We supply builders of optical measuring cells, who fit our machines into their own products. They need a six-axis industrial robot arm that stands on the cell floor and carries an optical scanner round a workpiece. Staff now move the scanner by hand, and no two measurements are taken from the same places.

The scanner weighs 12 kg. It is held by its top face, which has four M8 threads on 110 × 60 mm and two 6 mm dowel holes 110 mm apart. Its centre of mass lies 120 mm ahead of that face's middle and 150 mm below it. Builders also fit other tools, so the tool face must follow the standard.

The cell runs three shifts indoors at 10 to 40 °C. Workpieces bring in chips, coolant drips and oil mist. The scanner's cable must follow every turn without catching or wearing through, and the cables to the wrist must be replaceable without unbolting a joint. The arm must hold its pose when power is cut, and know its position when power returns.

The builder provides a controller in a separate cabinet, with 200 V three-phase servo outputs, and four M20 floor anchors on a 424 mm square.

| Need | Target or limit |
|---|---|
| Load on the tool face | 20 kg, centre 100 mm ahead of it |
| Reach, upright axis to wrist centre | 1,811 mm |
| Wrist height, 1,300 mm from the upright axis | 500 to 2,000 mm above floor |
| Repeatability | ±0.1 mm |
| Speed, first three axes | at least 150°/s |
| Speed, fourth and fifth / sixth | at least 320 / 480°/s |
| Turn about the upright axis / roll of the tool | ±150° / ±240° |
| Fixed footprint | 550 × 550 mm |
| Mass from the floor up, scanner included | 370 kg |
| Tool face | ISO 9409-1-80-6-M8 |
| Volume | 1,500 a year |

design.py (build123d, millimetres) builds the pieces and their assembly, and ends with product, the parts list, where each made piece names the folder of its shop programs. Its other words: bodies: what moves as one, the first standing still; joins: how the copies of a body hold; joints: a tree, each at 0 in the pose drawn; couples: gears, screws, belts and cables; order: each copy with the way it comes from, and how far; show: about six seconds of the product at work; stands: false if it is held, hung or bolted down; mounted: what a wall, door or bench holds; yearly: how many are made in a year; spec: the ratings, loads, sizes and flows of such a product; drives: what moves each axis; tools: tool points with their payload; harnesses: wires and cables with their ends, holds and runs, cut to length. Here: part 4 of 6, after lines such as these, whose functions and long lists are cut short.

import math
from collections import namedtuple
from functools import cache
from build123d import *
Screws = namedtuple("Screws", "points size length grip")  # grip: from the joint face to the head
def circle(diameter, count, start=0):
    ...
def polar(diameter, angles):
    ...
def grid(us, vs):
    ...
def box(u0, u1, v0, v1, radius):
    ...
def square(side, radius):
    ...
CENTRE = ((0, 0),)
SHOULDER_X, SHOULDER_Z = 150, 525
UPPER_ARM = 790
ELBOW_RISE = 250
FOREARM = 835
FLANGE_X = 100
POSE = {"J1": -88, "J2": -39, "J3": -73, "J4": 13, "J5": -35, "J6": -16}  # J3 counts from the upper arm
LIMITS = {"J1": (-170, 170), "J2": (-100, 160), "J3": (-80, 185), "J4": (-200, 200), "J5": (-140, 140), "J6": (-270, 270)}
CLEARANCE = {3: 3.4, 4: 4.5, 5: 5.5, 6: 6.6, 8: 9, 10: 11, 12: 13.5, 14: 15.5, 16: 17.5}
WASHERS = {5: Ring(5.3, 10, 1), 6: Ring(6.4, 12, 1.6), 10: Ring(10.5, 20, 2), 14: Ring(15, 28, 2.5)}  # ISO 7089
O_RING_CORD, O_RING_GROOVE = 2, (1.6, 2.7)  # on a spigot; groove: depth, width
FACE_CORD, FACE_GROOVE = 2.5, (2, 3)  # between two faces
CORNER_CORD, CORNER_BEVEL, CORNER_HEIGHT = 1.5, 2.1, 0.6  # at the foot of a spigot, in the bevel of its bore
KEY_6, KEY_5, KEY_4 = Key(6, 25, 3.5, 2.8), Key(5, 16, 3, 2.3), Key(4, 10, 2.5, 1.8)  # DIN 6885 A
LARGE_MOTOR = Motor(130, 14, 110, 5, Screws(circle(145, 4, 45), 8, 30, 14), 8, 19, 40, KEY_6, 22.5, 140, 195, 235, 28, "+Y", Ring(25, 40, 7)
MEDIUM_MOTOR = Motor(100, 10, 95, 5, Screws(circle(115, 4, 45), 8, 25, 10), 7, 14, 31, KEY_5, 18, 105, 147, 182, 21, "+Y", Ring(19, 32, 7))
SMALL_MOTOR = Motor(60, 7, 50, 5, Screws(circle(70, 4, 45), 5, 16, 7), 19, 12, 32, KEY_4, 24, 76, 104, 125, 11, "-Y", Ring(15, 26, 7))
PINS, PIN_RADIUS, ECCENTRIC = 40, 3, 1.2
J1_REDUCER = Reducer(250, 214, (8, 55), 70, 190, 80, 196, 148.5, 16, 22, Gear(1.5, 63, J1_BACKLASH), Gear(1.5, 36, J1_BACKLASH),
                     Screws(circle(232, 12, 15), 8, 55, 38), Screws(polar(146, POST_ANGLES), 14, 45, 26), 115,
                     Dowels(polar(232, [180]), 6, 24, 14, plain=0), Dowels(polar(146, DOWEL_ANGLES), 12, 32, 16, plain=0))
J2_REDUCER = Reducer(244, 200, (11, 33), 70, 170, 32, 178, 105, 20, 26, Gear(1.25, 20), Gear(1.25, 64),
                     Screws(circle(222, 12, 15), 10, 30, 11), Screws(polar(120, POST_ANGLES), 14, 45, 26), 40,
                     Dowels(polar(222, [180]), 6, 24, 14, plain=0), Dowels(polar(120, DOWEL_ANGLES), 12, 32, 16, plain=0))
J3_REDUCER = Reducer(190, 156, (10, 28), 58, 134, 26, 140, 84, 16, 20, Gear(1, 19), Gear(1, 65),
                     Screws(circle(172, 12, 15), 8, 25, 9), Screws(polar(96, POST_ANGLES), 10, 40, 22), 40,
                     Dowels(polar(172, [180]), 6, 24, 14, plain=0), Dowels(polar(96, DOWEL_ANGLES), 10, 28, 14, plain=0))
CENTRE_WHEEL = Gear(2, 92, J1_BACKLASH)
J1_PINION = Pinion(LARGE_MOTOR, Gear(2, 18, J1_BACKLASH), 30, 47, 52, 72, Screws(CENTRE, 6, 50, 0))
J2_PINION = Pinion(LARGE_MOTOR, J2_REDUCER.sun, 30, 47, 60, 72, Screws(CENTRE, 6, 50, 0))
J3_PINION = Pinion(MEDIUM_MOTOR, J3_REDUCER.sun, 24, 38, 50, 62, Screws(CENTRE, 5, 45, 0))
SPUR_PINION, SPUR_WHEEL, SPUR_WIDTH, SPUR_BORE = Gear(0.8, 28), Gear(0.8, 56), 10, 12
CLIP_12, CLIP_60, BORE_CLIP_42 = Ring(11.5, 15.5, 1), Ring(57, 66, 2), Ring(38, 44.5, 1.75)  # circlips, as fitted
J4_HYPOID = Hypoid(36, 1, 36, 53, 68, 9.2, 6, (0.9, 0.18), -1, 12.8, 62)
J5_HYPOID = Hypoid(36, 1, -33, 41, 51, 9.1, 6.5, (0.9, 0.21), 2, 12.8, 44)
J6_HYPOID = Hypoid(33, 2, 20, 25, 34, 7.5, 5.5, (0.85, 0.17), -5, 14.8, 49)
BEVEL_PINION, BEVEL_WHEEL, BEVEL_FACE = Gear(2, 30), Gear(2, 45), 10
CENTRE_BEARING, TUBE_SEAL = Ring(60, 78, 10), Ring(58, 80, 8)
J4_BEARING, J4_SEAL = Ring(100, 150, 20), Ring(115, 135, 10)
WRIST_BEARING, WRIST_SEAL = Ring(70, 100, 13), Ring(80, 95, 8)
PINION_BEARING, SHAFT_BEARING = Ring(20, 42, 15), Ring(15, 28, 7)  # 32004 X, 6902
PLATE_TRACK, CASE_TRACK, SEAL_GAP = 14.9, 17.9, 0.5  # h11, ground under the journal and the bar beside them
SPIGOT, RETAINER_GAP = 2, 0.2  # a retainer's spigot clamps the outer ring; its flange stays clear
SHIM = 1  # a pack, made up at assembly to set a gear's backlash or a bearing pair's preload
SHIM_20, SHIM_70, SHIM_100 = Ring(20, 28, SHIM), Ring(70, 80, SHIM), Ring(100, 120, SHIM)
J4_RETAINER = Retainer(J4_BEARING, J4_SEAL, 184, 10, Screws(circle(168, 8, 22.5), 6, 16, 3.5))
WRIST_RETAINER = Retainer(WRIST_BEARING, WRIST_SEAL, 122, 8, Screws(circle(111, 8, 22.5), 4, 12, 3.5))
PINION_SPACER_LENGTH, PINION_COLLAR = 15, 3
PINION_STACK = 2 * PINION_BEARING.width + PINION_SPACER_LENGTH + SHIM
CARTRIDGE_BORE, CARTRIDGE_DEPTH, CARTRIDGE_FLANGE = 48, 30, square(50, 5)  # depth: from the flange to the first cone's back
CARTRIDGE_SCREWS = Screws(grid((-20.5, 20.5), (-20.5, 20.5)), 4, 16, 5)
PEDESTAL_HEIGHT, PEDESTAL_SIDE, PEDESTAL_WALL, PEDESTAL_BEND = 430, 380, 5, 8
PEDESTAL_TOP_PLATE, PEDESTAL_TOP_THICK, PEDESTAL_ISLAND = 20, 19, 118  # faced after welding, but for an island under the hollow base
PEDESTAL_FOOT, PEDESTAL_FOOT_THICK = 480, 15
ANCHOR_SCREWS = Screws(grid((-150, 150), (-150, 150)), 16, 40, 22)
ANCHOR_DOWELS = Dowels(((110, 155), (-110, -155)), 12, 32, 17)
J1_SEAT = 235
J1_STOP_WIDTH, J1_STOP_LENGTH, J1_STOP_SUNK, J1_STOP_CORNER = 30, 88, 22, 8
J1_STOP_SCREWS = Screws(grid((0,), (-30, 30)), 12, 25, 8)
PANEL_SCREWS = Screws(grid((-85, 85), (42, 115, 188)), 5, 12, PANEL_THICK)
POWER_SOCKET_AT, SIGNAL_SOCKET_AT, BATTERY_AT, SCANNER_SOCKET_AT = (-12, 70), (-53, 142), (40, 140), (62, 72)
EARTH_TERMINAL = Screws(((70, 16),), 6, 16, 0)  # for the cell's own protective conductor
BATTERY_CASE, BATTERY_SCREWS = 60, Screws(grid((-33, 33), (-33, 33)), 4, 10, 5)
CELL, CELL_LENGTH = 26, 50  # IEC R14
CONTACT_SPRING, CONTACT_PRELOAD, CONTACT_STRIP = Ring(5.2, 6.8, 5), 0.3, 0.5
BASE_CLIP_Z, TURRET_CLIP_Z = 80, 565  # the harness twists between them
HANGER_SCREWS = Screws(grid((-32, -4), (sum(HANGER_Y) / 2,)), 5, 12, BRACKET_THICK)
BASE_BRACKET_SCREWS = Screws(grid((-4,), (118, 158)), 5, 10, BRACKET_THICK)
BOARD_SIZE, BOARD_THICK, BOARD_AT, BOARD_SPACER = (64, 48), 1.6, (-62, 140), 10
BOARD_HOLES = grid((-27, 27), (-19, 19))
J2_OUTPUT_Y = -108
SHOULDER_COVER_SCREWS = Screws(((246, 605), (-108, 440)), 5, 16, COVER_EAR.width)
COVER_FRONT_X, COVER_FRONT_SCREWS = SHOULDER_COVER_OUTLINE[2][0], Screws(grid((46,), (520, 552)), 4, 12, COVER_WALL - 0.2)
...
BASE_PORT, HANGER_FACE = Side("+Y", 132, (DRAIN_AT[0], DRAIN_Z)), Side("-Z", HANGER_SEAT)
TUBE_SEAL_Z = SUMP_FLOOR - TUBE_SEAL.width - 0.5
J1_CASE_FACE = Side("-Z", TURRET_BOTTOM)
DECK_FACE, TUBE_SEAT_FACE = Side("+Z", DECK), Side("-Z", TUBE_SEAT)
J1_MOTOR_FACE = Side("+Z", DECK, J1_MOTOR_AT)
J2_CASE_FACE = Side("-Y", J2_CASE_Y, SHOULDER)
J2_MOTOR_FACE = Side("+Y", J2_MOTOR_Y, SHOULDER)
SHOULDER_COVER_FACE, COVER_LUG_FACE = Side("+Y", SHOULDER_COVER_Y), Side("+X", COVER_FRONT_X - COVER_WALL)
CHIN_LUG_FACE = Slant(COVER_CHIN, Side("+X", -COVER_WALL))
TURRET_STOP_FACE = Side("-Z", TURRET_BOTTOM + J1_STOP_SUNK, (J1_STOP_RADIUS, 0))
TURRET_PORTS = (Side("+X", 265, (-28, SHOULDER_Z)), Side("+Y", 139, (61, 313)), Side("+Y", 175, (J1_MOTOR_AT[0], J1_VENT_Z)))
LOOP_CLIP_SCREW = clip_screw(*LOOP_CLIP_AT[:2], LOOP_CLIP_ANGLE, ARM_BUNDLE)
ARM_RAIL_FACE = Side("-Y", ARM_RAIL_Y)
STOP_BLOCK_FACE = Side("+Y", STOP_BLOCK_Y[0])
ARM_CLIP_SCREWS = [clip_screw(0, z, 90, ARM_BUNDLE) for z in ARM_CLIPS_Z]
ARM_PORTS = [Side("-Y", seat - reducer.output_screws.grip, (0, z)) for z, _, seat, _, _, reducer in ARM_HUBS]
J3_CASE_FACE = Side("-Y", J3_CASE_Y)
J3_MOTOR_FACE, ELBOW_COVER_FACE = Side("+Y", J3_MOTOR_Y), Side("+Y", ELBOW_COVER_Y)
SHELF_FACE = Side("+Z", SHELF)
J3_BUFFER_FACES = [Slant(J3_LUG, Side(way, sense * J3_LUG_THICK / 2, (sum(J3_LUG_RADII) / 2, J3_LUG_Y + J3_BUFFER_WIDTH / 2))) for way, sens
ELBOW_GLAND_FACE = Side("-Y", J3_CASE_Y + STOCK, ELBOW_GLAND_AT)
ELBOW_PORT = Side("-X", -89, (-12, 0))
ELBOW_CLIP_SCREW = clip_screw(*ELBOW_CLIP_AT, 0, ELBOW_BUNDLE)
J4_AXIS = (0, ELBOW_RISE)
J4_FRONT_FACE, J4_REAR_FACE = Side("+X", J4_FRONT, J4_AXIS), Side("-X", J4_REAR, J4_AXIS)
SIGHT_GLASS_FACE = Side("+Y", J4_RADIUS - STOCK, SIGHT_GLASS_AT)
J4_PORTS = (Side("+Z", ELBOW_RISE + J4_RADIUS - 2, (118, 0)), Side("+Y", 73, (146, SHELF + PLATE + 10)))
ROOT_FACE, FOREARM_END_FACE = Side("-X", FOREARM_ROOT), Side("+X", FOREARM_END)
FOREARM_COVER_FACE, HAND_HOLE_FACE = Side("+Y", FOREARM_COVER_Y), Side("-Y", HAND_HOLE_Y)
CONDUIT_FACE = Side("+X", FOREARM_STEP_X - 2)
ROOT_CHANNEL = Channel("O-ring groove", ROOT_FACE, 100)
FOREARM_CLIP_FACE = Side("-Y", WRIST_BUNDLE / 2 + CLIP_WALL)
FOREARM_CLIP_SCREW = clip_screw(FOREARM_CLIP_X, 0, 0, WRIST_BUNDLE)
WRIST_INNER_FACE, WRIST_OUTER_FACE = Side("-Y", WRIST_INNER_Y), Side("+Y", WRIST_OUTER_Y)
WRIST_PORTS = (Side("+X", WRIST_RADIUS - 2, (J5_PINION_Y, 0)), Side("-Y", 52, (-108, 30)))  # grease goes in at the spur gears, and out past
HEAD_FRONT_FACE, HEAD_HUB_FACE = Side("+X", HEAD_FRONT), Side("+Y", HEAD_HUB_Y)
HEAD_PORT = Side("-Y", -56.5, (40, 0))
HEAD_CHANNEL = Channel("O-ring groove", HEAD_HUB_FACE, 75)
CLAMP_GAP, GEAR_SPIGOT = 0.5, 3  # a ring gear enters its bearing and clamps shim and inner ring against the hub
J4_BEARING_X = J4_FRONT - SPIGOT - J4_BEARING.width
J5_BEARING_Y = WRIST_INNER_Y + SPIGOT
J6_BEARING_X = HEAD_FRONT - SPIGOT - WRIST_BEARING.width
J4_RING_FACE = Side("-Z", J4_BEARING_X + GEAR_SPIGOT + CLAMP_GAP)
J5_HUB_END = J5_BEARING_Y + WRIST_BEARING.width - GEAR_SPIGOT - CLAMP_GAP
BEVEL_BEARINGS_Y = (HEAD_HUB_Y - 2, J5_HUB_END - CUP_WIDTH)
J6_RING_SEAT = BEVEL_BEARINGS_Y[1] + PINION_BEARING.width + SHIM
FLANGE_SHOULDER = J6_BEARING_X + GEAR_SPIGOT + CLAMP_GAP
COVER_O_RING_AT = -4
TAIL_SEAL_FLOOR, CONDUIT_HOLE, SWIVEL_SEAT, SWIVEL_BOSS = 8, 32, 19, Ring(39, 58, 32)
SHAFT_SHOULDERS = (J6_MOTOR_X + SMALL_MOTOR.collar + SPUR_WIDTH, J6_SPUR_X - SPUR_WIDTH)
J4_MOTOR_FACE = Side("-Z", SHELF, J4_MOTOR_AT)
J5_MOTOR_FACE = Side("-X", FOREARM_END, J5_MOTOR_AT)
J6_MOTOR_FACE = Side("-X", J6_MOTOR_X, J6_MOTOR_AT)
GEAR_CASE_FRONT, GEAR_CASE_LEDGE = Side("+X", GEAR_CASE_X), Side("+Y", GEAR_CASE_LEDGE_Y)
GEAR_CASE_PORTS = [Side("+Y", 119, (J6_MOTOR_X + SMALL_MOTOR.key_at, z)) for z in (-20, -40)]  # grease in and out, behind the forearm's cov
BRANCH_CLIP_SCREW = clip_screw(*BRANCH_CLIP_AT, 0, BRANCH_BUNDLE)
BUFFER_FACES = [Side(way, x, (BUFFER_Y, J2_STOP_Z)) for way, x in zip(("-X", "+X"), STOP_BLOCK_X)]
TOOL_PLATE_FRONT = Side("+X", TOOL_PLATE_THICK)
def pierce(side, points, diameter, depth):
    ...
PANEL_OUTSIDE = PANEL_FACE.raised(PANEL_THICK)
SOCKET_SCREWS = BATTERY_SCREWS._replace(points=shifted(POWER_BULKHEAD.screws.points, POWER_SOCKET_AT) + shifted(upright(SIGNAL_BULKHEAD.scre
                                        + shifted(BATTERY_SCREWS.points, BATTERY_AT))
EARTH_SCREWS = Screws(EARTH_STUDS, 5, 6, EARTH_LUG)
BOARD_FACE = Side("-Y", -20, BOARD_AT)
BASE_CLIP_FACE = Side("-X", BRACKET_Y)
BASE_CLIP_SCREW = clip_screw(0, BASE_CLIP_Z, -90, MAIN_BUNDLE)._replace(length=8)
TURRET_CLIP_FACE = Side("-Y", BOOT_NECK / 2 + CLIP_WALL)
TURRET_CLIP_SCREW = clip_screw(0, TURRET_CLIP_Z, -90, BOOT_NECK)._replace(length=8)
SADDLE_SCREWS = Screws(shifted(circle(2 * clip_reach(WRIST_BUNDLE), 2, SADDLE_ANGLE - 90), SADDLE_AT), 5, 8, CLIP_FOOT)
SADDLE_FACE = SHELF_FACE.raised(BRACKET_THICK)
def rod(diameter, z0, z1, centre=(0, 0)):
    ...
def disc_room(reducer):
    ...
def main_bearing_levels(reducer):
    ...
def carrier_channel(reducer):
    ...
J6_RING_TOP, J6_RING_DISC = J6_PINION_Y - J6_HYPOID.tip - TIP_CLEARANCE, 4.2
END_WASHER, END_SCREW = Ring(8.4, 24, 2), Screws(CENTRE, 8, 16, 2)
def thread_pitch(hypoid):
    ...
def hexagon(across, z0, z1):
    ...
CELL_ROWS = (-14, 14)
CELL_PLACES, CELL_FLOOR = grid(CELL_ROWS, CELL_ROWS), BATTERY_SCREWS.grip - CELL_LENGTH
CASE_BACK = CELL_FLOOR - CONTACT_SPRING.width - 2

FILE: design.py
BATTERY_RIM, CAP_SCREW = TOP.raised(BATTERY_SCREWS.grip), Screws(CENTRE, 4, 16, 8)
CAP_THREAD = tapped("cap screw", BATTERY_RIM, CAP_SCREW)


def make_battery_case():
    with BuildPart() as case:
        add([prism(TOP, square(76, 5), BATTERY_SCREWS.grip), prism(TOP.flipped(), square(BATTERY_CASE, 12), -CASE_BACK)])
        add([rod(CELL + 0.6, CELL_FLOOR - CONTACT_SPRING.width, BATTERY_SCREWS.grip, centre) for centre in CELL_PLACES], mode=Mode.SUBTRACT)
        add([rod(CONTACT_SPRING.bore - 0.1, CASE_BACK, CASE_BACK + 4, centre) for centre in CELL_PLACES])  # pegs for the contact springs
        pierce(TOP, BATTERY_SCREWS.points, CLEARANCE[4], BATTERY_SCREWS.grip)
        machine([CAP_THREAD])
    return case.part


def make_battery_cap():
    with BuildPart() as cap:
        add(stack("Z", [(BATTERY_SCREWS.grip, square(BATTERY_CASE, 12)), (BATTERY_SCREWS.grip + CAP_SCREW.grip, square(BATTERY_CASE - 4, 12))]))
        add([Pos(0, y) * make_contact_bridge() for y in CELL_ROWS], mode=Mode.SUBTRACT)
        Hole(CLEARANCE[4] / 2)
    return cap.part


def make_contact_bridge():
    with BuildPart(mode=Mode.PRIVATE) as bridge:
        add(prism(BATTERY_RIM, box(CELL_ROWS[0] - 6, CELL_ROWS[1] + 6, -6, 6, 2), CONTACT_STRIP))
    return bridge.part


def make_contact_spring():
    bore, outer, fitted = CONTACT_SPRING
    wire = (outer - bore) / 2
    rise = fitted + CONTACT_PRELOAD - wire
    with BuildPart() as spring:
        with BuildLine():
            coil = Helix(rise / 3, rise, (bore + wire) / 2, center=(0, 0, wire / 2))
        with BuildSketch(Plane(coil @ 0, z_dir=coil % 0)):
            Circle(wire / 2)
        sweep(path=coil, is_frenet=True)
    return spring.part


def make_cell():
    with BuildPart() as cell:
        turn(Turned(0, ((CELL, CELL_LENGTH - 2), (7, CELL_LENGTH))))
    return cell.part


def make_board_spacer():
    with BuildPart() as spacer:
        add([hexagon(5.5, 0, BOARD_SPACER), rod(3, -5, 0)])
        add(rod(3, 3, BOARD_SPACER), mode=Mode.SUBTRACT)
    return spacer.part


def make_link_board():
    with BuildPart() as board:
        with BuildSketch():
            Rectangle(*BOARD_SIZE)
            with Locations(*BOARD_HOLES):
                Circle(1.6, mode=Mode.SUBTRACT)
        extrude(amount=BOARD_THICK)
    return board.part


# ================================================================ bought: the scanner, which looks along its +y

POD_WIDTH, POD_HEIGHT, POD_LENGTH = POD_SIZE
POD_BEVEL, POD_RIB_PITCH = 22, 9


def bevelled(half, bottom, top):
    return (POD_BEVEL - half, bottom, 8), (half - POD_BEVEL, bottom, 8), (half, bottom + POD_BEVEL, 8), (half, top, 8), (-half, top, 8), (-half, bottom + POD_BEVEL, 8)


POD_OUTLINE = bevelled(POD_WIDTH / 2, -POD_HEIGHT / 2, POD_HEIGHT / 2)
PODS = [Pos(side * POD_SPREAD, *POD_AT) * Rot(0, 0, side * POD_TOE_IN) for side in (-1, 1)]
POD_CAP, POD_FACE = 52, 6
PROJECTOR_FRONT, LENS_Z = 165, -95
HOOD_BACK, HOOD_BRIM, HOOD_CHEEK = 52, POD_AT[1] + POD_HEIGHT / 2, 3
SCANNER_THREADS = tapped("beam screws", Side("+Z", BEAM_Z[0], (-SCANNER_X, 0)), SCANNER_SCREWS)


def make_scanner_body():
    span, bottom, top = POD_SPREAD + POD_WIDTH / 2, POD_AT[1] - POD_HEIGHT / 2, POD_AT[1] + POD_HEIGHT / 2
    with BuildPart() as body:
        add(prism(Side("+X", -PROJECTOR_HALF), ((-60, BEAM_Z[0], 12), (-60, -90, 20), (30, -200, 20), (PROJECTOR_FRONT, -200, 0), (PROJECTOR_FRONT, HOOD_BRIM, 0),
                                                (HOOD_BACK, HOOD_BRIM, 0), (HOOD_BACK, BEAM_Z[0], 0)), 2 * PROJECTOR_HALF))
        add(stack("Y", [(58, bevelled(span - 40, bottom + 40, top - 10)), (103, bevelled(span - 1, bottom + 1, top - 1)), (PROJECTOR_FRONT, bevelled(span - 10, bottom + 1, top - 1))]))
        add([pod * prism(Side("+Y", 0), POD_OUTLINE, POD_LENGTH) for pod in PODS])
        add([pod * prism(Side("+Z", POD_HEIGHT / 2 - 2, (POD_RIB_PITCH * k, 0)), box(-2, 2, 14, POD_LENGTH - POD_CAP - 8, 0), 2) for pod in PODS for k in range(-6, 7) if k], mode=Mode.SUBTRACT)  # cooling ribs
        add([pod * prism(Side("+Z", POD_HEIGHT / 2), box(-2.5, 2.5, 14, POD_LENGTH - POD_CAP, 0), 3) for pod in PODS])  # a rail parts them
        add(Solid.make_cylinder(10, 3, Side("-X", -PROJECTOR_HALF).plane()))  # socket
        machine([SCANNER_THREADS, free_holes(SCANNER_THREADS.side, SCANNER_DOWELS)])
    return body.part


def make_scanner_hood():
    front = PROJECTOR_FRONT + 30
    with BuildPart() as hood_:
        add(prism(Side("+X", -PROJECTOR_HALF), ((HOOD_BACK, HOOD_BRIM, 0), (front + 22, HOOD_BRIM, 0), (front + 22, HOOD_BRIM + 5, 0), (front, HOOD_BRIM + 10, 0),
                                                (front, BEAM_Z[0], 12), (HOOD_BACK, BEAM_Z[0], 0)), 2 * PROJECTOR_HALF))
        cheek = ((front - 6, HOOD_BRIM, 0), (front + 30, HOOD_BRIM, 0), (front + 4, HOOD_BRIM + 18, 4), (front + 4, BEAM_Z[0] - 12, 2), (front - 6, BEAM_Z[0] - 12, 0))
        add([prism(Side(way, side * PROJECTOR_HALF), cheek, HOOD_CHEEK) for way, side in (("+X", -1), ("-X", 1))])  # they frame the vents and run out in fins
        vents = [(side * (24 + 6 * k), z + 7 * (k % 2)) for side in (-1, 1) for k in range(11) for z in (-15, 2, 19)]
        add([prism(Side("-Y", front, vent), box(-1.8, 1.8, -6.5, 6.5, 0), 10) for vent in vents], mode=Mode.SUBTRACT)
    return hood_.part


def make_scanner_chin():
    bottom = POD_AT[1] - POD_HEIGHT / 2
    with BuildPart() as chin:
        add(prism(Side("+X", -52), ((PROJECTOR_FRONT, bottom - 30, 8), (225, bottom - 30, 8), (225, bottom + 40, 8), (PROJECTOR_FRONT, bottom + 60, 0)), 104))
    return chin.part


def make_camera_cap():
    with BuildPart() as cap:
        add(prism(Side("+Z", POD_HEIGHT / 2), box(6 - POD_WIDTH / 2, POD_WIDTH / 2 - 6, POD_LENGTH - POD_CAP, POD_LENGTH, 3), 3))
    return cap.part


def make_camera_face():
    with BuildPart() as face:
        add(prism(Side("+Y", POD_LENGTH), POD_OUTLINE, POD_FACE))
        pierce(Side("+Y", POD_LENGTH + POD_FACE), grid((-42, 42), (0,)), 14, 3)  # pointer windows
    return face.part


def make_lens():
    with BuildPart() as lens:
        add(barrel("Z", (0, 0), [(18, 0), (18, 3), (14, 5), (8, 6.5), (0, 7)]))
    return lens.part


# ================================================================ where everything stands

BASE = Pos(0, 0, PEDESTAL_HEIGHT)
TURRET = BASE * Rot(0, 0, POSE["J1"])
ARM = TURRET * Pos(SHOULDER_X, 0, SHOULDER_Z) * Rot(0, POSE["J2"], 0)
ELBOW = ARM * Pos(0, 0, UPPER_ARM) * Rot(0, -POSE["J3"], 0)
WRIST = ELBOW * Pos(FOREARM, 0, ELBOW_RISE) * Rot(POSE["J4"], 0, 0)
HEAD = WRIST * Rot(0, POSE["J5"], 0)
TOOL = HEAD * Rot(POSE["J6"], 0, 0) * Pos(FLANGE_X, 0, 0)
SCANNER = TOOL * Pos(SCANNER_X, 0, 0)
FRAMES = {"base": BASE, "turret": TURRET, "upper arm": ARM, "elbow": ELBOW, "forearm": WRIST, "head": HEAD, "flange": TOOL}
FLIP = Rot(180, 0, 0)
PLACES = {}  # piece: [(body, place), ...]


def up(z):
    return Pos(0, 0, z)


def spin(angle):
    return Rot(0, 0, angle)


def at(frame, *point):
    return list((frame * Pos(*point)).position)


def along(frame, way="+Z"):
    return list(((frame * Pos(WAYS.get(way, way))).position - frame.position).normalized())


def stand(piece, body, *places):
    """Adds copies of a piece to a body, and gives their names."""
    copies = PLACES.setdefault(piece, [])
    copies += [(body, place) for place in places]
    return [f"{piece}-{k + 1}" for k in range(len(copies) - len(places), len(copies))]


def in_mesh(frame, gear, mate, mate_gear):
    """The frame, turned about its z until its gear meshes with the mate."""
    seen = Plane(frame.inverse() * mate)
    toward, tooth = (math.degrees(math.atan2(v.Y, v.X)) for v in (seen.origin, seen.x_dir))
    return frame * spin(toward + (180 - mate_gear.teeth * (tooth - toward - 180)) / gear.teeth)


JOINS, JOINTS, COUPLES, GROUPS, MOTORS = [], [], [], [], {}


def hinge(name, on, moves, frame, way="+Z", **words):
    joint = {"name": name, "type": "hinge", "on": on, "moves": moves, "at": at(frame, 0, 0, 0), "axis": along(frame, way), **words}
    if name in LIMITS:
        joint["range"] = [limit - POSE[name] for limit in LIMITS[name]]
    JOINTS.append(joint)


def couple(follows, drive, ratio, follower, driver, **words):
    COUPLES.append({"follows": follows, "drive": drive, "ratio": ratio, "between": [follower, driver], **words})


def put(copies, frame, travel, way="+Z"):
    return {"put": copies, "from": along(frame, way), "travel": travel}


def group(name, first, *steps):
    GROUPS.append({"group": name, "steps": [{"put": first}, *steps]})
    return ["@" + name]


def screw(body, side, screws, frame=None, reach=0):
    """The step that drives a set of screws into the face side."""
    places = [(frame or FRAMES[body]) * side.place(*point, screws.grip) for point in screws.points]
    return put(stand(f"Screw M{screws.size}x{screws.length}", body, *places), places[0], screws.length + reach + 2)


def on_washers(body, side, screws, piece=None, size=None):
    """The steps for a set of screws with a washer under each head."""
    size, places = size or WASHERS[screws.size], [FRAMES[body] * side.place(*point, screws.grip) for point in screws.points]
    return [put(stand(piece or f"Washer M{screws.size}", body, *places), places[0], screws.length), screw(body, side.raised(size.width), screws)]


def joined(copies, host, how="press"):
    JOINS.extend([copy, host, how] for copy in copies if host)
    return copies


def bearing(name, place, outer, inner):
    """Both rings of a bearing; outer and inner are their bodies, each with the copy that the ring is pressed to, or None if it slides."""
    return [*joined(stand(f"{name} outer ring", outer[0], place), outer[1]), *joined(stand(f"{name} inner ring", inner[0], place), inner[1])]


def o_ring(bore, cord, body, place, travel=6):
    return put(stand(f"O-ring {bore}x{cord}", body, place), place, travel)


def spigot_ring(seat, body, place, travel=12):
    return o_ring(seat - 2 * O_RING_CORD, O_RING_CORD, body, place, travel)


def face_ring(channel, body, frame):
    return o_ring(channel.bore, FACE_CORD, body, frame * channel.middle.place())


def shim(size, body, place):
    return put(stand(f"Shim {size.bore}", body, place), place, 50)


def shimmed(gear, body, place, size, shoulder):
    return group(f"{gear} with shim", stand(gear, body, place), shim(size, body, shoulder))


def plug(body, side):
    place = FRAMES[body] * side.place()
    return put(stand("Lubricant plug", body, place), place, 20)


def dowels(body, side, size, host, frame=None):
    """The step that presses a set in; each diamond dowel is relieved toward the round one, or toward the pilot's axis."""
    frame, centre, pins = frame or FRAMES[body], side.point(*(size.points if size.plain else CENTRE)[0]), []
    for k, point in enumerate(size.points):
        if k < size.plain:
            kind, place = "Dowel", side.place(*point, -size.sunk)
        else:
            kind, place = "Diamond dowel", Location(Plane(side.point(*point, -size.sunk), x_dir=side.point(*point) - centre, z_dir=side.out))
        pins += stand(f"{kind} {size.diameter}x{size.length}", body, frame * place)
    return put(joined(pins, host), frame * side.place(), size.length + 6)


def key_in(size, body, shaft, diameter, z):
    place = shaft * Location(Plane((diameter / 2 - size.shaft_depth, 0, z), x_dir=(0, 0, 1), z_dir=(1, 0, 0)))
    return {"put": stand(f"Key {size.width}x{size.length}", body, place), "path": [list(Vector(along(place)) * 4), list(Vector(along(shaft)) * 50)]}


def spur_on(piece, body, seat):
    """Key, spur gear and circlip on a shaft whose shoulder is at seat: the steps, and the gear's name."""
    key = key_in(KEY_4, body, seat, SPUR_BORE, SPUR_WIDTH / 2)
    gear = stand(piece, body, seat)
    return [key, put(gear, seat, 20), put(stand("Circlip 12", body, seat * up(SPUR_WIDTH)), seat, 10)], gear[0]


def motor_frame(body, side, socket_side):
    return FRAMES[body] * Location(Plane(side.point(), x_dir=WAYS[socket_side], z_dir=-side.out))


MOTOR_NAMES = {LARGE_MOTOR: "Large motor", MEDIUM_MOTOR: "Medium motor", SMALL_MOTOR: "Small motor"}


def fit_motor(axis, motor, body, side, frame, rotor, gear_steps):
    """A motor gets its gear on the bench, and is screwed to its face."""
    name = MOTOR_NAMES[motor]
    fixed = [stand(f"{name} {part}", body, frame)[0] for part in ("stator", "brake", "encoder cap", "encoder board")]
    turning = stand(f"{name} rotor", f"{axis} rotor", rotor)
    fixed += stand(f"{name} shaft seal", body, frame * up(motor.pilot_height - motor.seal.width))
    MOTORS[axis] = (motor, frame, *fixed[:3], *turning)
    hinge(f"{axis} rotor", body, f"{axis} rotor", frame)
    unit = group(f"{axis} motor", fixed + turning, spigot_ring(motor.pilot, body, frame * up(motor.pilot_height / 2), 45), *gear_steps)
    return [put(unit, frame, 100, "-Z"), screw(body, side, motor.screws, reach=motor.length)]


def main_motor(axis, pinion, body, side, socket_side, mate, mate_gear):
    frame = motor_frame(body, side, socket_side)
    rotor, motor, turning = in_mesh(frame, pinion.gear, mate, mate_gear), pinion.motor, f"{axis} rotor"
    steps = [key_in(motor.key, turning, rotor, motor.shaft, motor.key_at), put(stand(f"{axis} pinion", turning, rotor), rotor, 45),
             screw(turning, Side("+Z", pinion.teeth_to), pinion.screw, rotor)]
    return fit_motor(axis, motor, body, side, frame, rotor, steps)


def wrist_motor(axis, body, side, socket_side, driven, mate, mate_place, mate_gear):
    frame = motor_frame(body, side, socket_side)
    rotor = in_mesh(frame, SPUR_PINION, mate_place, mate_gear)
    steps, gear = spur_on("Spur pinion", f"{axis} rotor", rotor * up(SMALL_MOTOR.collar))
    couple(f"{axis} rotor", driven, -mate_gear.teeth / SPUR_PINION.teeth, gear, mate)
    return fit_motor(axis, SMALL_MOTOR, body, side, frame, rotor, steps)


def reducer_unit(axis, reducer, carrier_body, case_body, carrier, sense, output):
    """A cycloidal reducer; sense is 1 if its case turns about the carrier's +z with the axis. Gives the unit and its first crank's place."""
    angle = sense * POSE[axis]
    case, name = carrier * spin(angle), f"{axis} reducer"
    cranks = [carrier * Pos(*centre) * spin(PINS * angle) for centre in circle(reducer.crank_circle, 3)]
    copies = [*stand(f"{name} case", case_body, case), *stand(f"{name} carrier", carrier_body, carrier),
              *stand(f"{name} bearing", carrier_body, *(carrier * up(z) for z in main_bearing_levels(reducer)))]
    z0, z1 = disc_room(reducer)
    for k, crank in enumerate(cranks, 1):
        body = f"{axis} crank {k}"
        copies += stand(f"{name} crank", body, crank)
        hinge(body, carrier_body, body, crank * up(z1 + 5))
    for letter, phase, z in (("A", 1, z0 + 5), ("B", -1, z1 - 5)):
        body, throw = f"{axis} disc {letter}", Pos(*polar(2 * phase * ECCENTRIC, [PINS * angle])[0])
        copies += stand(f"{name} disc {letter}", body, carrier * throw)
        hinge(body, f"{axis} crank 1", body, cranks[0] * Pos(phase * ECCENTRIC, 0, z))
        couple(body, axis, -sense * PINS, copies[-1], f"{name} {output}-1", unit=True)
    for k in (1, 2, 3):
        couple(f"{axis} crank {k}", f"{axis} disc A", -1, f"{name} crank-{k}", f"{name} disc A-1", unit=True)
    rings = spigot_ring(reducer.body, case_body, case * up(reducer.flange[1] + 5), 55), face_ring(carrier_channel(reducer), carrier_body, carrier)
    return group(name, copies, dowels(carrier_body, TOP.flipped(), reducer.output_dowels, copies[1], carrier), *rings), cranks[0]


def roller_joint(size, name, face, housing, hub):
    """A crossed roller bearing behind its retainer and lip seal, at the housing's face: the two things to put."""
    seal = face * up(size.thickness) * FLIP
    ring = stand(f"{name} retainer", housing[0], face)
    sealed = group(f"{ring[0]} with seal", ring, put(joined(stand(f"{name} lip seal", housing[0], seal), ring[0]), face, 15),
                   o_ring(size.bearing.outer, CORNER_CORD, housing[0], face * FLIP * up(CORNER_HEIGHT - RETAINER_GAP)))
    return sealed, bearing(f"{name} roller bearing", face * up(-SPIGOT - size.bearing.width), housing, hub)


def j1_stop(body, floor, outward, way):
    place = FRAMES[body] * Location(Plane(floor.point(), x_dir=WAYS[outward], z_dir=floor.out))
    return [put(stand("J1 stop", body, place), FRAMES[body], J1_STOP_WIDTH + 5, way), screw(body, floor, J1_STOP_SCREWS, reach=J1_STOP_SUNK - J1_STOP_SCREWS.grip)]


HOLDS = {}


def p_clip(hold, bundle, body, side, centre, screws, piece="P-clip", reach=0, way=None, travel=10, over=None):
    """A clamp is closed round the harness where it lies, and screwed down; over: a rubber piece through which it grips."""
    place = FRAMES[body] * Location(Plane(side.point(*centre), x_dir=side.point(*screws.points[0]) - side.point(*centre), z_dir=side.out))
    clip = stand(f"{piece} {bundle}", body, place)
    HOLDS[hold] = {"by": over or clip[0], "at": at(place, 0, 0, bundle / 2 + CLIP_WALL), "along": along(place, "+Y"), "after": clip[0]}
    return [put(clip, FRAMES[body], travel + reach, way or side.way), screw(body, side, screws, reach=reach)]


def gland(piece, thread, body, side, hold=None, **words):
    place = FRAMES[body] * side.place()
    copy = stand(piece, body, place)
    if hold:
        HOLDS[hold] = {"by": copy[0], "at": at(place, 0, 0, thread / 2 - 5), "along": along(place), **words}
    return put(copy, place, 15)


J4_LINE = ELBOW * Side("+X", 0, J4_AXIS).place()
J5_LINE = HEAD * Side("+Y", 0).place()
J6_LINE = TOOL * Side("+X", -FLANGE_X).place()
J1_CARRIER = BASE * up(J1_SEAT)
J2_CARRIER = ARM * Side("+Y", J2_OUTPUT_Y).place()
J3_CARRIER = ARM * Side("+Y", J3_OUTPUT_Y).place(0, UPPER_ARM)
hinge("J1", "base", "turret", J1_CARRIER * up(15))
hinge("J2", "turret", "upper arm", J2_CARRIER * up(15))
hinge("J3", "upper arm", "elbow", J3_CARRIER * up(15), "-Z")
hinge("J4", "elbow", "forearm", J4_LINE * up(J4_BEARING_X + J4_BEARING.width / 2))
hinge("J5", "forearm", "head", J5_LINE * up(J5_BEARING_Y + WRIST_BEARING.width / 2))
hinge("J6", "head", "flange", J6_LINE * up(J6_BEARING_X + WRIST_BEARING.width / 2))


def build_pedestal():
    foot, top = stand("Pedestal foot", "base", Location()), stand("Pedestal top", "base", BASE * up(-PEDESTAL_TOP_THICK))
    shells = stand("Pedestal shell", "base", *(up(PEDESTAL_FOOT_THICK) * spin(angle) for angle in (90, 270)))
    for plate in (*foot, *top):
        joined(shells, plate, "weld")  # MAG fillets all round
    joined(shells[:1], shells[1], "weld")
    return [{"put": foot}, put(shells[:1], BASE, 20), put(shells[1:], BASE, 20, "+X"), put(top, BASE, 20), dowels("base", TOP, ANCHOR_DOWELS, *top)]

def build_waist():
    reducer, crank = reducer_unit("J1", J1_REDUCER, "base", "turret", J1_CARRIER, 1, "case")
    wheel = in_mesh(TURRET, J1_REDUCER.sun, crank, J1_REDUCER.planet)
    hinge("J1 centre gear", "turret", "J1 centre gear", TURRET * up(WHEEL_Z[1] - 5))
    couple("J1 centre gear", "J1", -1 - PINS * J1_REDUCER.planet.teeth / J1_REDUCER.sun.teeth, "Centre gear-1", "J1 reducer crank-1", planet=True)
    couple("J1 rotor", "J1 centre gear", CENTRE_WHEEL.teeth / J1_PINION.gear.teeth, "J1 pinion-1", "Centre gear-1")
    seats = ("J1 centre gear", "Centre gear-1"), ("turret", None)
    gear = group("centre gear", stand("Centre gear", "J1 centre gear", wheel),
                 put(bearing("Centre bearing", TURRET * up(WHEEL_Z[1] - CENTRE_BEARING.width), *seats), TURRET, 25),
                 put(bearing("Centre bearing", TURRET * up(SUN_Z[0]), *seats), TURRET, 15, "-Z"))
    tube = group("cable tube", stand("Cable tube", "turret", TURRET), spigot_ring(TUBE_FLANGE, "turret", TURRET * up(TUBE_O_RING_Z), 30))
    turret = group("turret", stand("Turret", "turret", TURRET), *j1_stop("turret", TURRET_STOP_FACE, "+X", "-Z"),
                   dowels("turret", J1_CASE_FACE, J1_REDUCER.case_dowel, "Turret-1"), dowels("turret", J2_CASE_FACE, J2_REDUCER.case_dowel, "Turret-1"),
                   put(tube, TURRET, 140, "-Z"), screw("turret", TUBE_SEAT_FACE.flipped(), TUBE_SCREWS),
                   put(gear, TURRET, 140, "-Z"), put(stand("Circlip 60", "turret", TURRET * up(SUN_Z[0] - CLIP_60.width)), TURRET, 95, "-Z"),
                   put(reducer, TURRET, 110, "-Z"), screw("turret", J1_CASE_FACE, J1_REDUCER.case_screws))
    waist = group("waist", stand("Base", "base", BASE),
                  put(joined(stand("Tube lip seal", "base", BASE * up(TUBE_SEAL_Z)), "Base-1"), BASE, 20), plug("base", BASE_PORT),
                  *j1_stop("base", BASE_STOP_FACE, "-X", "-X"),
                  put(turret, BASE, 60), screw("base", J1_OUTPUT_FACE, J1_REDUCER.output_screws),
                  put(stand("Harness hanger", "base", BASE), BASE, 220, "-Z"), screw("base", HANGER_FACE, HANGER_SCREWS), *on_washers("base", PANEL_FACE, EARTH_TERMINAL))
    return [put(waist, BASE, 30), screw("base", TOP, ANCHOR_SCREWS), *main_motor("J1", J1_PINION, "turret", J1_MOTOR_FACE, "+X", wheel, CENTRE_WHEEL),
            *(plug("turret", side) for side in TURRET_PORTS),
            put(joined(stand("Tube liner", "turret", TURRET), "Cable tube-1"), TURRET, TUBE_TOP - LINER_Z[0] + 5),
            put(joined(stand("Harness boot", "turret", TURRET), "Tube liner-1"), TURRET, 25),
            put(joined(stand("Boot clamp", "turret", TURRET * up(BOOT_CLAMP_Z) * spin(BOOT_CLAMP_ANGLE)), "Harness boot-1", "clamp"), TURRET, 160),
            put(stand("Turret bracket", "turret", TURRET), TURRET, 20), screw("turret", DECK_FACE, TURRET_BRACKET_SCREWS)]


def planetary_ratio(reducer):
    return 1 + PINS * reducer.planet.teeth / reducer.sun.teeth


def build_shoulder():
    reducer, crank = reducer_unit("J2", J2_REDUCER, "upper arm", "turret", J2_CARRIER, -1, "carrier")
    couple("J2 rotor", "J2", -planetary_ratio(J2_REDUCER), "J2 pinion-1", "J2 reducer crank-1", planet=True)
    arm = group("upper arm", stand("Upper arm", "upper arm", ARM),
                put(stand("Stop block", "upper arm", ARM), ARM, 10, "+Y"), screw("upper arm", STOP_BLOCK_FACE, STOP_BLOCK_SCREWS),
                *(put(stand("Rubber buffer", "upper arm", ARM * side.place()), ARM, 30, side.way) for side in BUFFER_FACES))
    return [put(reducer, TURRET, 60, "-Y"), screw("turret", J2_CASE_FACE, J2_REDUCER.case_screws),
            *main_motor("J2", J2_PINION, "turret", J2_MOTOR_FACE, "+Z", crank, J2_REDUCER.planet),
            put(arm, ARM, 80, "-Y"), *on_washers("upper arm", Side("-Y", J2_OUTPUT_Y), J2_REDUCER.output_screws), plug("upper arm", ARM_PORTS[0])]


def build_elbow():
    reducer, crank = reducer_unit("J3", J3_REDUCER, "upper arm", "elbow", J3_CARRIER, -1, "case")
    couple("J3 rotor", "J3", -planetary_ratio(J3_REDUCER), "J3 pinion-1", "J3 reducer crank-1", planet=True)
    buffers = [step for side in J3_BUFFER_FACES
               for step in (put(stand("J3 buffer", "elbow", ELBOW * side.place()), ELBOW * side.place(), 10), screw("elbow", side, J3_BUFFER_SCREWS, reach=J3_BUFFER_HEIGHT))]
    casing = group("elbow", stand("Elbow casing", "elbow", ELBOW), *buffers, dowels("elbow", J3_CASE_FACE, J3_REDUCER.case_dowel, "Elbow casing-1"),
                   put(reducer, ELBOW, 60, "-Y"), screw("elbow", J3_CASE_FACE, J3_REDUCER.case_screws),
                   *main_motor("J3", J3_PINION, "elbow", J3_MOTOR_FACE, "-Z", crank, J3_REDUCER.planet),
                   plug("elbow", ELBOW_PORT), dowels("elbow", SHELF_FACE, J4_DOWELS, "Elbow casing-1"))
    return [put(casing, ELBOW, 40, "+Y"), *on_washers("upper arm", Side("-Y", J3_OUTPUT_Y, (0, UPPER_ARM)), J3_REDUCER.output_screws), plug("upper arm", ARM_PORTS[1])]


J4_SPUR_AT = ELBOW_RISE - SHELF - SMALL_MOTOR.collar - SPUR_WIDTH
J5_SPUR_AT = -FOREARM_END - SMALL_MOTOR.collar - SPUR_WIDTH
HYPOID_PINIONS = {"J4": (J4_HYPOID, J4_PINION_SHOULDER, J4_SPUR_AT), "J5": (J5_HYPOID, WRIST_PINION_SHOULDER, J5_SPUR_AT), "J6": (J6_HYPOID, WRIST_PINION_SHOULDER, -J6_SPUR_X)}


def fit_hypoid_pinion(axis, gear_set, ring_angle, housing):
    """A hypoid pinion is screwed into mesh with its first cone; cartridge, second cone, spur wheel and nut follow: the steps, the wheel and its place."""
    hypoid, shoulder, gear = HYPOID_PINIONS[axis]
    body, line = f"{axis} pinion shaft", gear_set * Side("+X", 0).place(hypoid.offset, 0)
    shaft = line * spin(ring_angle * hypoid.teeth / hypoid.starts)
    pinion = stand(f"{axis} hypoid pinion", body, shaft)
    front, rear, seat = line * up(-shoulder) * FLIP, line * up(-shoulder - PINION_STACK), shaft * up(-gear) * FLIP
    hinge(body, housing[0], body, front * up(PINION_BEARING.width / 2) * FLIP)
    sleeve = stand("Pinion cartridge", housing[0], front * FLIP)
    front_cup, front_cone = bearing("Pinion bearing", front, (housing[0], *sleeve), (body, *pinion))
    rear_cup, rear_cone = bearing("Pinion bearing", rear, (housing[0], *sleeve), (body, None))
    unit = group(body, pinion, shim(SHIM_20, body, front * up(-SHIM)), put([front_cone], front, 85))
    cartridge = group(f"{axis} cartridge", sleeve, put([front_cup], line, 20), put([rear_cup], front, 20))
    screwed = {"lead": math.copysign(thread_pitch(hypoid) * hypoid.starts, hypoid.offset), "at": at(line, 0, 0, -shoulder)}
    steps = [put(unit, front, 120) | screwed, put(cartridge, front, 90), screw(housing[0], Side("-Z", -shoulder - CARTRIDGE_DEPTH), CARTRIDGE_SCREWS, line),
             put(stand("Pinion spacer", body, front * up(PINION_BEARING.width)), front, 70), shim(SHIM_20, body, front * up(PINION_BEARING.width + PINION_SPACER_LENGTH)),
             put([rear_cone], front, 55)]
    if gear > shoulder + PINION_STACK:
        steps.append(put(stand("Pinion spacer", body, rear * FLIP), front, 40))
    steps.append(key_in(KEY_4, body, seat, SPUR_BORE, SPUR_WIDTH / 2))
    wheel = stand("Spur wheel", body, seat)
    return [*steps, put(wheel, seat, 20), put(stand("Nut M10", body, seat * up(SPUR_WIDTH)), seat, 12)], *wheel, seat


def build_j4():
    gear_set = ELBOW * Location(Plane((J4_PINION_X, *J4_AXIS), x_dir=(0, 0, 1), z_dir=(-1, 0, 0)))
    housing, hub, rear = ("elbow", "J4 housing-1"), ("forearm", "J4 hub-1"), ELBOW * J4_REAR_FACE.place()
    sealed, rollers = roller_joint(J4_RETAINER, "J4", ELBOW * J4_FRONT_FACE.place(), housing, hub)
    pinion, wheel, seat = fit_hypoid_pinion("J4", gear_set, -POSE["J4"], housing)
    couple("J4 pinion shaft", "J4", -J4_HYPOID.teeth, "J4 hypoid pinion-1", "J4 ring gear-1")
    turning = J4_LINE * spin(POSE["J4"])
    spindle = group("J4 hub", stand("J4 hub", "forearm", turning), dowels("forearm", J4_RING_FACE, J4_RING_DOWELS, hub[1], turning))
    gearbox = group("J4 gearbox", stand("J4 housing", "elbow", ELBOW),
                    put(rollers, J4_LINE, 30), put(sealed, J4_LINE, 15), screw("elbow", J4_FRONT_FACE, J4_RETAINER.screws),
                    put(spindle, J4_LINE, 130),
                    o_ring(ROOT_PILOT, CORNER_CORD, "forearm", J4_LINE * up(ROOT_X + CORNER_HEIGHT)),
                    put(shimmed("J4 ring gear", "forearm", gear_set * spin(-POSE["J4"]), SHIM_100, J4_LINE * up(J4_BEARING_X - SHIM)), rear, 100),
                    screw("forearm", J4_RING_FACE, J4_RING_SCREWS, turning), *pinion,
                    *(plug("elbow", side) for side in J4_PORTS), put(stand("Sight glass", "elbow", ELBOW * SIGHT_GLASS_FACE.place()), ELBOW, 15, "+Y"))
    drive = group("J4 drive", stand("J4 motor plate", "elbow", ELBOW), put(stand("J4 plate O-ring", "elbow", ELBOW), ELBOW, 6),
                  *wrist_motor("J4", "elbow", J4_MOTOR_FACE, "+Y", "J4 pinion shaft", wheel, seat, SPUR_WHEEL))
    seal, swivel = rear * up(TAIL_SEAL_FLOOR) * FLIP, rear * up(SWIVEL_SEAT)
    hinge("conduit swivel", "elbow", "conduit swivel", swivel * up(SWIVEL_BEARING.width / 2), holds_by="load",
          range=[round(SWIVEL_SHARE * (limit - POSE["J4"])) for limit in LIMITS["J4"]])  # the conduit turns it, and ends its travel
    cover = group("J4 cover", stand("J4 cover", "elbow", rear), put(bearing("Swivel bearing", swivel, ("elbow", "J4 cover-1"), ("conduit swivel", None)), rear, 20),
                  put(stand("Bore circlip 42", "elbow", swivel * up(SWIVEL_BEARING.width)), rear, 10),
                  put(stand("Grommet", "conduit swivel", swivel), rear, 20), put(joined(stand("Tail lip seal", "elbow", seal), "J4 cover-1"), seal, 25),
                  spigot_ring(J4_COVER_PILOT, "elbow", rear * up(COVER_O_RING_AT) * FLIP, 15))
    forearm = group("forearm", stand("Forearm", "forearm", WRIST), gland("Conduit fitting", CONDUIT_THREAD, "forearm", CONDUIT_FACE), face_ring(ROOT_CHANNEL, "forearm", WRIST))
    return [put(drive, ELBOW, 135), put(gearbox, ELBOW, 30), screw("elbow", SHELF_FACE, J4_FOOT_SCREWS, reach=ELBOW_RISE),
            dowels("forearm", Side("+Z", ROOT_X), FOREARM_DOWELS, hub[1], turning),
            put(forearm, J4_LINE, 15), screw("forearm", ROOT_FACE, FOREARM_SCREWS), put(bearing("Tail bearing", J4_LINE * up(TAIL_BEARING_X), ("elbow", None), hub), rear, 30),
            put(cover, rear, 35), screw("elbow", J4_REAR_FACE, J4_COVER_SCREWS),
            put(stand("Loop bracket", "elbow", ELBOW), ELBOW, 20), screw("elbow", SHELF_FACE, LOOP_BRACKET_SCREWS)]


BEVEL_ANGLE = (180 - POSE["J6"] * BEVEL_WHEEL.teeth) / BEVEL_PINION.teeth
BEVEL_SHAFT = J5_LINE * spin(BEVEL_ANGLE)


def build_head():
    front = HEAD * HEAD_FRONT_FACE.place()
    sealed, rollers = roller_joint(WRIST_RETAINER, "Wrist", front, ("head", "Wrist head-1"), ("flange", "Tool flange-1"))
    spindle = group("spindle", stand("Tool flange", "flange", J6_LINE), dowels("flange", Side("-Z", FLANGE_SHOULDER), BEVEL_WHEEL_DOWELS, "Tool flange-1", J6_LINE),
                    put(sealed, J6_LINE, 90, "-Z"), put(rollers, J6_LINE, 80, "-Z"),
                    put(shimmed("Bevel wheel", "flange", J6_LINE, SHIM_70, J6_LINE * up(J6_BEARING_X - SHIM)), J6_LINE, 70, "-Z"),
                    screw("flange", Side("-Z", J6_BEARING_X + GEAR_SPIGOT), BEVEL_WHEEL_SCREWS, J6_LINE))
    hinge("bevel shaft", "head", "bevel shaft", J5_LINE * up(BEVEL_BEARINGS_Y[0] + 5))
    couple("bevel shaft", "J6", -BEVEL_WHEEL.teeth / BEVEL_PINION.teeth, "Bevel pinion-1", "Bevel wheel-1")
    near_cup, near_cone = bearing("Pinion bearing", J5_LINE * up(BEVEL_BEARINGS_Y[0]), ("head", "J5 hub-1"), ("bevel shaft", "Bevel pinion-1"))
    far_cup, far_cone = bearing("Pinion bearing", J5_LINE * up(J6_RING_SEAT - SHIM) * FLIP, ("head", "J5 hub-1"), ("bevel shaft", None))
    pinion = group("bevel pinion", stand("Bevel pinion", "bevel shaft", BEVEL_SHAFT), shim(SHIM_20, "bevel shaft", J5_LINE * up(BEVEL_BEARINGS_Y[0] - SHIM)),
                   put([near_cone], J5_LINE, 55))
    hub = group("J5 hub", stand("J5 hub", "head", J5_LINE), put([near_cup], J5_LINE, 20, "-Z"), put([far_cup], J5_LINE, 20),
                dowels("head", Side("+Z", J5_HUB_END), J5_RING_DOWELS, "J5 hub-1", J5_LINE), put(pinion, J5_LINE, 55, "-Z"),
                put(stand("Bearing spacer", "bevel shaft", J5_LINE * up(BEVEL_BEARINGS_Y[0] + PINION_BEARING.width)), J5_LINE, 40),
                shim(SHIM_20, "bevel shaft", J5_LINE * up(BEVEL_BEARINGS_Y[1] - SHIM)), put([far_cone], J5_LINE, 30))
    seal = front * up(-71)
    return group("head", stand("Wrist head", "head", HEAD), put(joined(stand("Passage lip seal", "head", seal), "Wrist head-1"), front, 80),
                 put(spindle, front, 80), screw("head", HEAD_FRONT_FACE, WRIST_RETAINER.screws),
                 dowels("head", HEAD_HUB_FACE, J5_HUB_DOWEL, "Wrist head-1"), face_ring(HEAD_CHANNEL, "head", HEAD),
                 put(hub, J5_LINE, 30), screw("head", HEAD_HUB_FACE, J5_HUB_SCREWS), plug("head", HEAD_PORT))


def build_motor_frame(j5_wheel, j5_seat, j6_wheel, j6_seat):
    body, line = "drive shaft", WRIST * Side("+X", 0).place(*DRIVE_SHAFT_AT)
    shaft = in_mesh(line, SPUR_PINION, j6_seat, SPUR_WHEEL)
    rear_seat = shaft * up(SHAFT_SHOULDERS[0]) * FLIP
    rear_steps, rear_gear = spur_on("Spur pinion", body, rear_seat)
    front_steps, front_gear = spur_on("Spur pinion", body, shaft * up(SHAFT_SHOULDERS[1]))
    hinge(body, "forearm", body, line * up(FOREARM_END + 3))
    couple(body, "J6 pinion shaft", -SPUR_WHEEL.teeth / SPUR_PINION.teeth, front_gear, j6_wheel)
    rear_bearing = bearing("Shaft bearing", line * up(GEAR_CASE_X - REAR_BEARING_SUNK - SHAFT_BEARING.width), ("forearm", None), (body, "Drive shaft-1"))
    spindle = group(body, stand("Drive shaft", body, shaft), put(rear_bearing, line, 30, "-Z"), *rear_steps)
    case = group("J6 gear case", stand("J6 gear case", "forearm", WRIST), *(plug("forearm", side) for side in GEAR_CASE_PORTS), put(spindle, line, 40),
                 put(joined(stand("Case lip seal", "forearm", line * up(GEAR_CASE_X) * FLIP), "J6 gear case-1"), line, 190))
    return group("motor frame", stand("J5 motor plate", "forearm", WRIST),
                 put(stand("J5 plate O-ring", "forearm", WRIST), line, 6), put(stand("Forearm O-ring", "forearm", WRIST), line, 6, "-Z"),
                 put(joined(stand("Plate lip seal", "forearm", line * up(FOREARM_END + SHAFT_BEARING.width + SEAL_GAP)), "J5 motor plate-1"), line, 20, "-Z"),
                 put(bearing("Shaft bearing", line * up(FOREARM_END), ("forearm", "J5 motor plate-1"), (body, None)), line, 15, "-Z"),
                 *wrist_motor("J5", "forearm", J5_MOTOR_FACE, "+Z", "J5 pinion shaft", j5_wheel, j5_seat, SPUR_WHEEL),
                 put(stand("Pillar", "forearm", *(WRIST * GEAR_CASE_FRONT.place(*point, -PILLAR_SEAT) for point in PILLARS)), line, 10, "-Z"),
                 *on_washers("forearm", FOREARM_END_FACE, FRONT_PILLAR_SCREWS, "Bonded seal", BONDED_SEAL),
                 put(case, line, 55, "-Z"), screw("forearm", GEAR_CASE_FRONT.flipped(), REAR_PILLAR_SCREWS, reach=GEAR_CASE_THICK - REAR_PILLAR_SCREWS.grip),
                 *wrist_motor("J6", "forearm", J6_MOTOR_FACE, "+Z", body, rear_gear, rear_seat, SPUR_PINION), *front_steps)


def build_wrist():
    housing = ("forearm", "Wrist housing-1")
    inner, outer = WRIST * WRIST_INNER_FACE.place(), WRIST * WRIST_OUTER_FACE.place()
    head = build_head()
    sealed, rollers = roller_joint(WRIST_RETAINER, "Wrist", inner, housing, ("head", "J5 hub-1"))
    j5_pinion, *j5_wheel = fit_hypoid_pinion("J5", WRIST * Side("+Y", J5_PINION_Y).place(), POSE["J5"], housing)
    j6_pinion, *j6_wheel = fit_hypoid_pinion("J6", WRIST * Side("+Y", J6_PINION_Y).place(), POSE["J5"] + BEVEL_ANGLE, housing)
    couple("J5 pinion shaft", "J5", J5_HYPOID.teeth, "J5 hypoid pinion-1", "J5 ring gear-1")
    couple("J6 pinion shaft", "bevel shaft", J6_HYPOID.teeth / J6_HYPOID.starts, "J6 hypoid pinion-1", "J6 ring gear-1")
    cover = group("wrist cover", stand("Wrist cover", "forearm", outer), spigot_ring(WRIST_CHAMBER, "forearm", outer * up(COVER_O_RING_AT) * FLIP))
    wrist = group("wrist", stand("Wrist housing", "forearm", WRIST),
                  put(rollers, inner, 20), put(sealed, inner, 10), screw("forearm", WRIST_INNER_FACE, WRIST_RETAINER.screws), put(head, inner, 45),
                  put(shimmed("J5 ring gear", "head", J5_LINE * up(J5_PINION_Y), SHIM_70, J5_LINE * up(J5_BEARING_Y + WRIST_BEARING.width + SHIM) * FLIP), outer, 55),
                  screw("head", Side("+Z", J5_HUB_END + CLAMP_GAP), J5_RING_SCREWS, J5_LINE),
                  shim(SHIM_20, "bevel shaft", J5_LINE * up(J6_RING_SEAT - SHIM)), put(stand("J6 ring gear", "bevel shaft", BEVEL_SHAFT * up(J6_PINION_Y)), outer, 55),
                  put(stand("End washer", "bevel shaft", BEVEL_SHAFT * up(J6_RING_TOP)), outer, 40), screw("bevel shaft", Side("+Z", J6_RING_TOP), END_SCREW, BEVEL_SHAFT),
                  *j6_pinion, *j5_pinion, put(cover, outer, 15), screw("forearm", WRIST_OUTER_FACE, WRIST_COVER_SCREWS), *(plug("forearm", side) for side in WRIST_PORTS),
                  dowels("forearm", Side("-X", WRIST_JOINT), WRIST_DOWELS, "Wrist housing-1"), put(build_motor_frame(*j5_wheel, *j6_wheel), WRIST, 45, "-X"))
    return [put(wrist, WRIST, 310, "+X"), screw("forearm", FOREARM_END_FACE, WRIST_SCREWS)]


def build_tool():
    faces = [SCANNER * pod for pod in PODS]
    lenses = [pod * Side("+Y", POD_LENGTH + POD_FACE).place(0, z) for pod in faces for z in (-35, 38)] + [SCANNER * Side("+Y", PROJECTOR_FRONT).place(0, LENS_Z)]
    scanner = [*(stand(f"Scanner {part}", "flange", SCANNER)[0] for part in ("body", "hood", "chin")),
               *stand("Camera cap", "flange", *faces), *stand("Camera face", "flange", *faces), *stand("Lens", "flange", *lenses)]
    beam = group("scanner beam", stand("Scanner beam", "flange", TOOL),
                 dowels("flange", TOOL_PLATE_FRONT.flipped(), BEAM_DOWELS, "Scanner beam-1"), dowels("flange", Side("-Z", BEAM_Z[0]), SCANNER_DOWELS, "Scanner beam-1"))
    ring = joined(stand("Centring ring", "flange", TOOL * Side("-X", CENTRING_SUNK).place()), "Scanner plate-1")
    bracket = group("scanner bracket", stand("Scanner plate", "flange", TOOL), put(ring, TOOL, 15, "-X"), dowels("flange", Side("-X", 0), TOOL_DOWEL, "Scanner plate-1"),
                    gland("Tool gland", TOOL_GLAND_THREAD, "flange", TOOL_PLATE_FRONT, "tool"), put(beam, TOOL, 20, "+X"), screw("flange", TOOL_PLATE_FRONT.flipped(), BEAM_SCREWS))
    return [put(bracket, TOOL, 20, "+X"), screw("flange", Side("+X", 0), TOOL_SCREWS),
            put(scanner, TOOL, 30, "-Z"), screw("flange", Side("+Z", BEAM_Z[0]), SCANNER_SCREWS)]


POWER_SOCKET, BATTERY, SCANNER_SOCKET = (BASE * PANEL_OUTSIDE.place(*centre) for centre in (POWER_SOCKET_AT, BATTERY_AT, SCANNER_SOCKET_AT))
SIGNAL_SOCKET = BASE * PANEL_OUTSIDE.place(*SIGNAL_SOCKET_AT) * spin(90)


def build_panel():
    board = BASE * BOARD_FACE.place()
    bracket = group("base bracket", stand("Base bracket", "base", BASE),
                    put(stand("Board spacer", "base", *(board * Pos(*point) for point in BOARD_HOLES)), board, 10),
                    put(stand("Link board", "base", board * up(BOARD_SPACER)), board, 10), screw("base", BOARD_FACE.raised(BOARD_SPACER), Screws(BOARD_HOLES, 3, 6, BOARD_THICK)))
    holder = stand("Battery case", "base", BATTERY) + stand("Contact spring", "base", *(BATTERY * Pos(*centre, CELL_FLOOR - CONTACT_SPRING.width) for centre in CELL_PLACES))
    panel = group("panel", stand("Connector panel", "base", BASE),
                  put(bracket, BASE, 10, "+X"), screw("base", PANEL_FACE.flipped(), BASE_BRACKET_SCREWS), screw("base", PANEL_FACE.flipped(), EARTH_SCREWS),
                  put(stand("Power connector", "base", POWER_SOCKET), BATTERY, 15), put(stand("Signal connector", "base", SIGNAL_SOCKET), BATTERY, 15), put(holder, BATTERY, 60),
                  screw("base", PANEL_OUTSIDE, SOCKET_SCREWS), put(stand("Scanner socket", "base", SCANNER_SOCKET), BATTERY, 15))
    in_series = [BATTERY * Pos(x, y, CELL_FLOOR) * (up(CELL_LENGTH) * FLIP if x * y < 0 else up(0)) for x, y in CELL_PLACES]
    lid = stand("Battery cap", "base", BATTERY) + stand("Contact bridge", "base", *(BATTERY * Pos(0, y) for y in CELL_ROWS))
    return [put(panel, BATTERY, 200), screw("base", PANEL_FACE, PANEL_SCREWS), put(stand("Cell", "base", *in_series), BATTERY, 60), put(lid, BATTERY, 10),
            screw("base", BATTERY_RIM, CAP_SCREW, BATTERY)]

def clamp_harnesses():
    return [*p_clip("base", MAIN_BUNDLE, "base", BASE_CLIP_FACE, (0, BASE_CLIP_Z), BASE_CLIP_SCREW),
            *p_clip("turret", BOOT_NECK, "turret", TURRET_CLIP_FACE, (0, TURRET_CLIP_Z), TURRET_CLIP_SCREW, way="+Z", travel=110, over="Harness boot-1"),
            *p_clip("loop", ARM_BUNDLE, "turret", Side("+Z", LOOP_CLIP_AT[2]), LOOP_CLIP_AT[:2], LOOP_CLIP_SCREW),
            *p_clip("arm low", ARM_BUNDLE, "upper arm", ARM_RAIL_FACE, (0, ARM_CLIPS_Z[0]), ARM_CLIP_SCREWS[0]),
            *p_clip("arm high", ARM_BUNDLE, "upper arm", ARM_RAIL_FACE, (0, ARM_CLIPS_Z[1]), ARM_CLIP_SCREWS[1]),
            screw("upper arm", ARM_RAIL_FACE, ARM_EARTH_SCREW),
            gland("Harness gland", GLAND_THREAD, "elbow", ELBOW_GLAND_FACE, "elbow", after="Harness gland-1"),
            *p_clip("inline", ELBOW_BUNDLE, "elbow", ELBOW_COVER_FACE, ELBOW_CLIP_AT, ELBOW_CLIP_SCREW),
            *p_clip("saddle", WRIST_BUNDLE, "elbow", SADDLE_FACE, SADDLE_AT, SADDLE_SCREWS, "Saddle"),
            *p_clip("forearm", WRIST_BUNDLE, "forearm", FOREARM_CLIP_FACE, (FOREARM_CLIP_X, 0), FOREARM_CLIP_SCREW, reach=80),
            *p_clip("branch", BRANCH_BUNDLE, "forearm", GEAR_CASE_LEDGE, BRANCH_CLIP_AT, BRANCH_CLIP_SCREW)]


def build_covers():
    return [put(stand("Shoulder cover", "turret", TURRET), TURRET, 250, "+Y"), *on_washers("turret", SHOULDER_COVER_FACE, SHOULDER_COVER_SCREWS),
            screw("turret", COVER_LUG_FACE, COVER_FRONT_SCREWS), screw("turret", CHIN_LUG_FACE, COVER_CHIN_SCREW),
            put(stand("Arm cover", "upper arm", ARM), ARM, 35, "-Y"), screw("upper arm", ARM_RAIL_FACE, ARM_COVER_SCREWS),
            put(stand("Elbow cover", "elbow", ELBOW), ELBOW, 200, "+Y"), *on_washers("elbow", ELBOW_COVER_FACE, ELBOW_COVER_SCREWS),
            put(stand("Forearm gasket", "forearm", WRIST), WRIST, 10, "+Y"), put(stand("Forearm cover", "forearm", WRIST), WRIST, 10, "+Y"),
            screw("forearm", FOREARM_COVER_FACE, FOREARM_COVER_SCREWS),
            put(stand("Hand hole gasket", "forearm", WRIST), WRIST, 10, "-Y"), put(stand("Hand hole cover", "forearm", WRIST), WRIST, 10, "-Y"),
            screw("forearm", HAND_HOLE_FACE, HAND_HOLE_SCREWS)]


MECHANISM = [*build_pedestal(), *build_waist(), *build_shoulder(), *build_elbow(), *build_j4(), *build_wrist(), *build_tool()]
CLOSING = [*clamp_harnesses(), *build_panel(), *build_covers()]
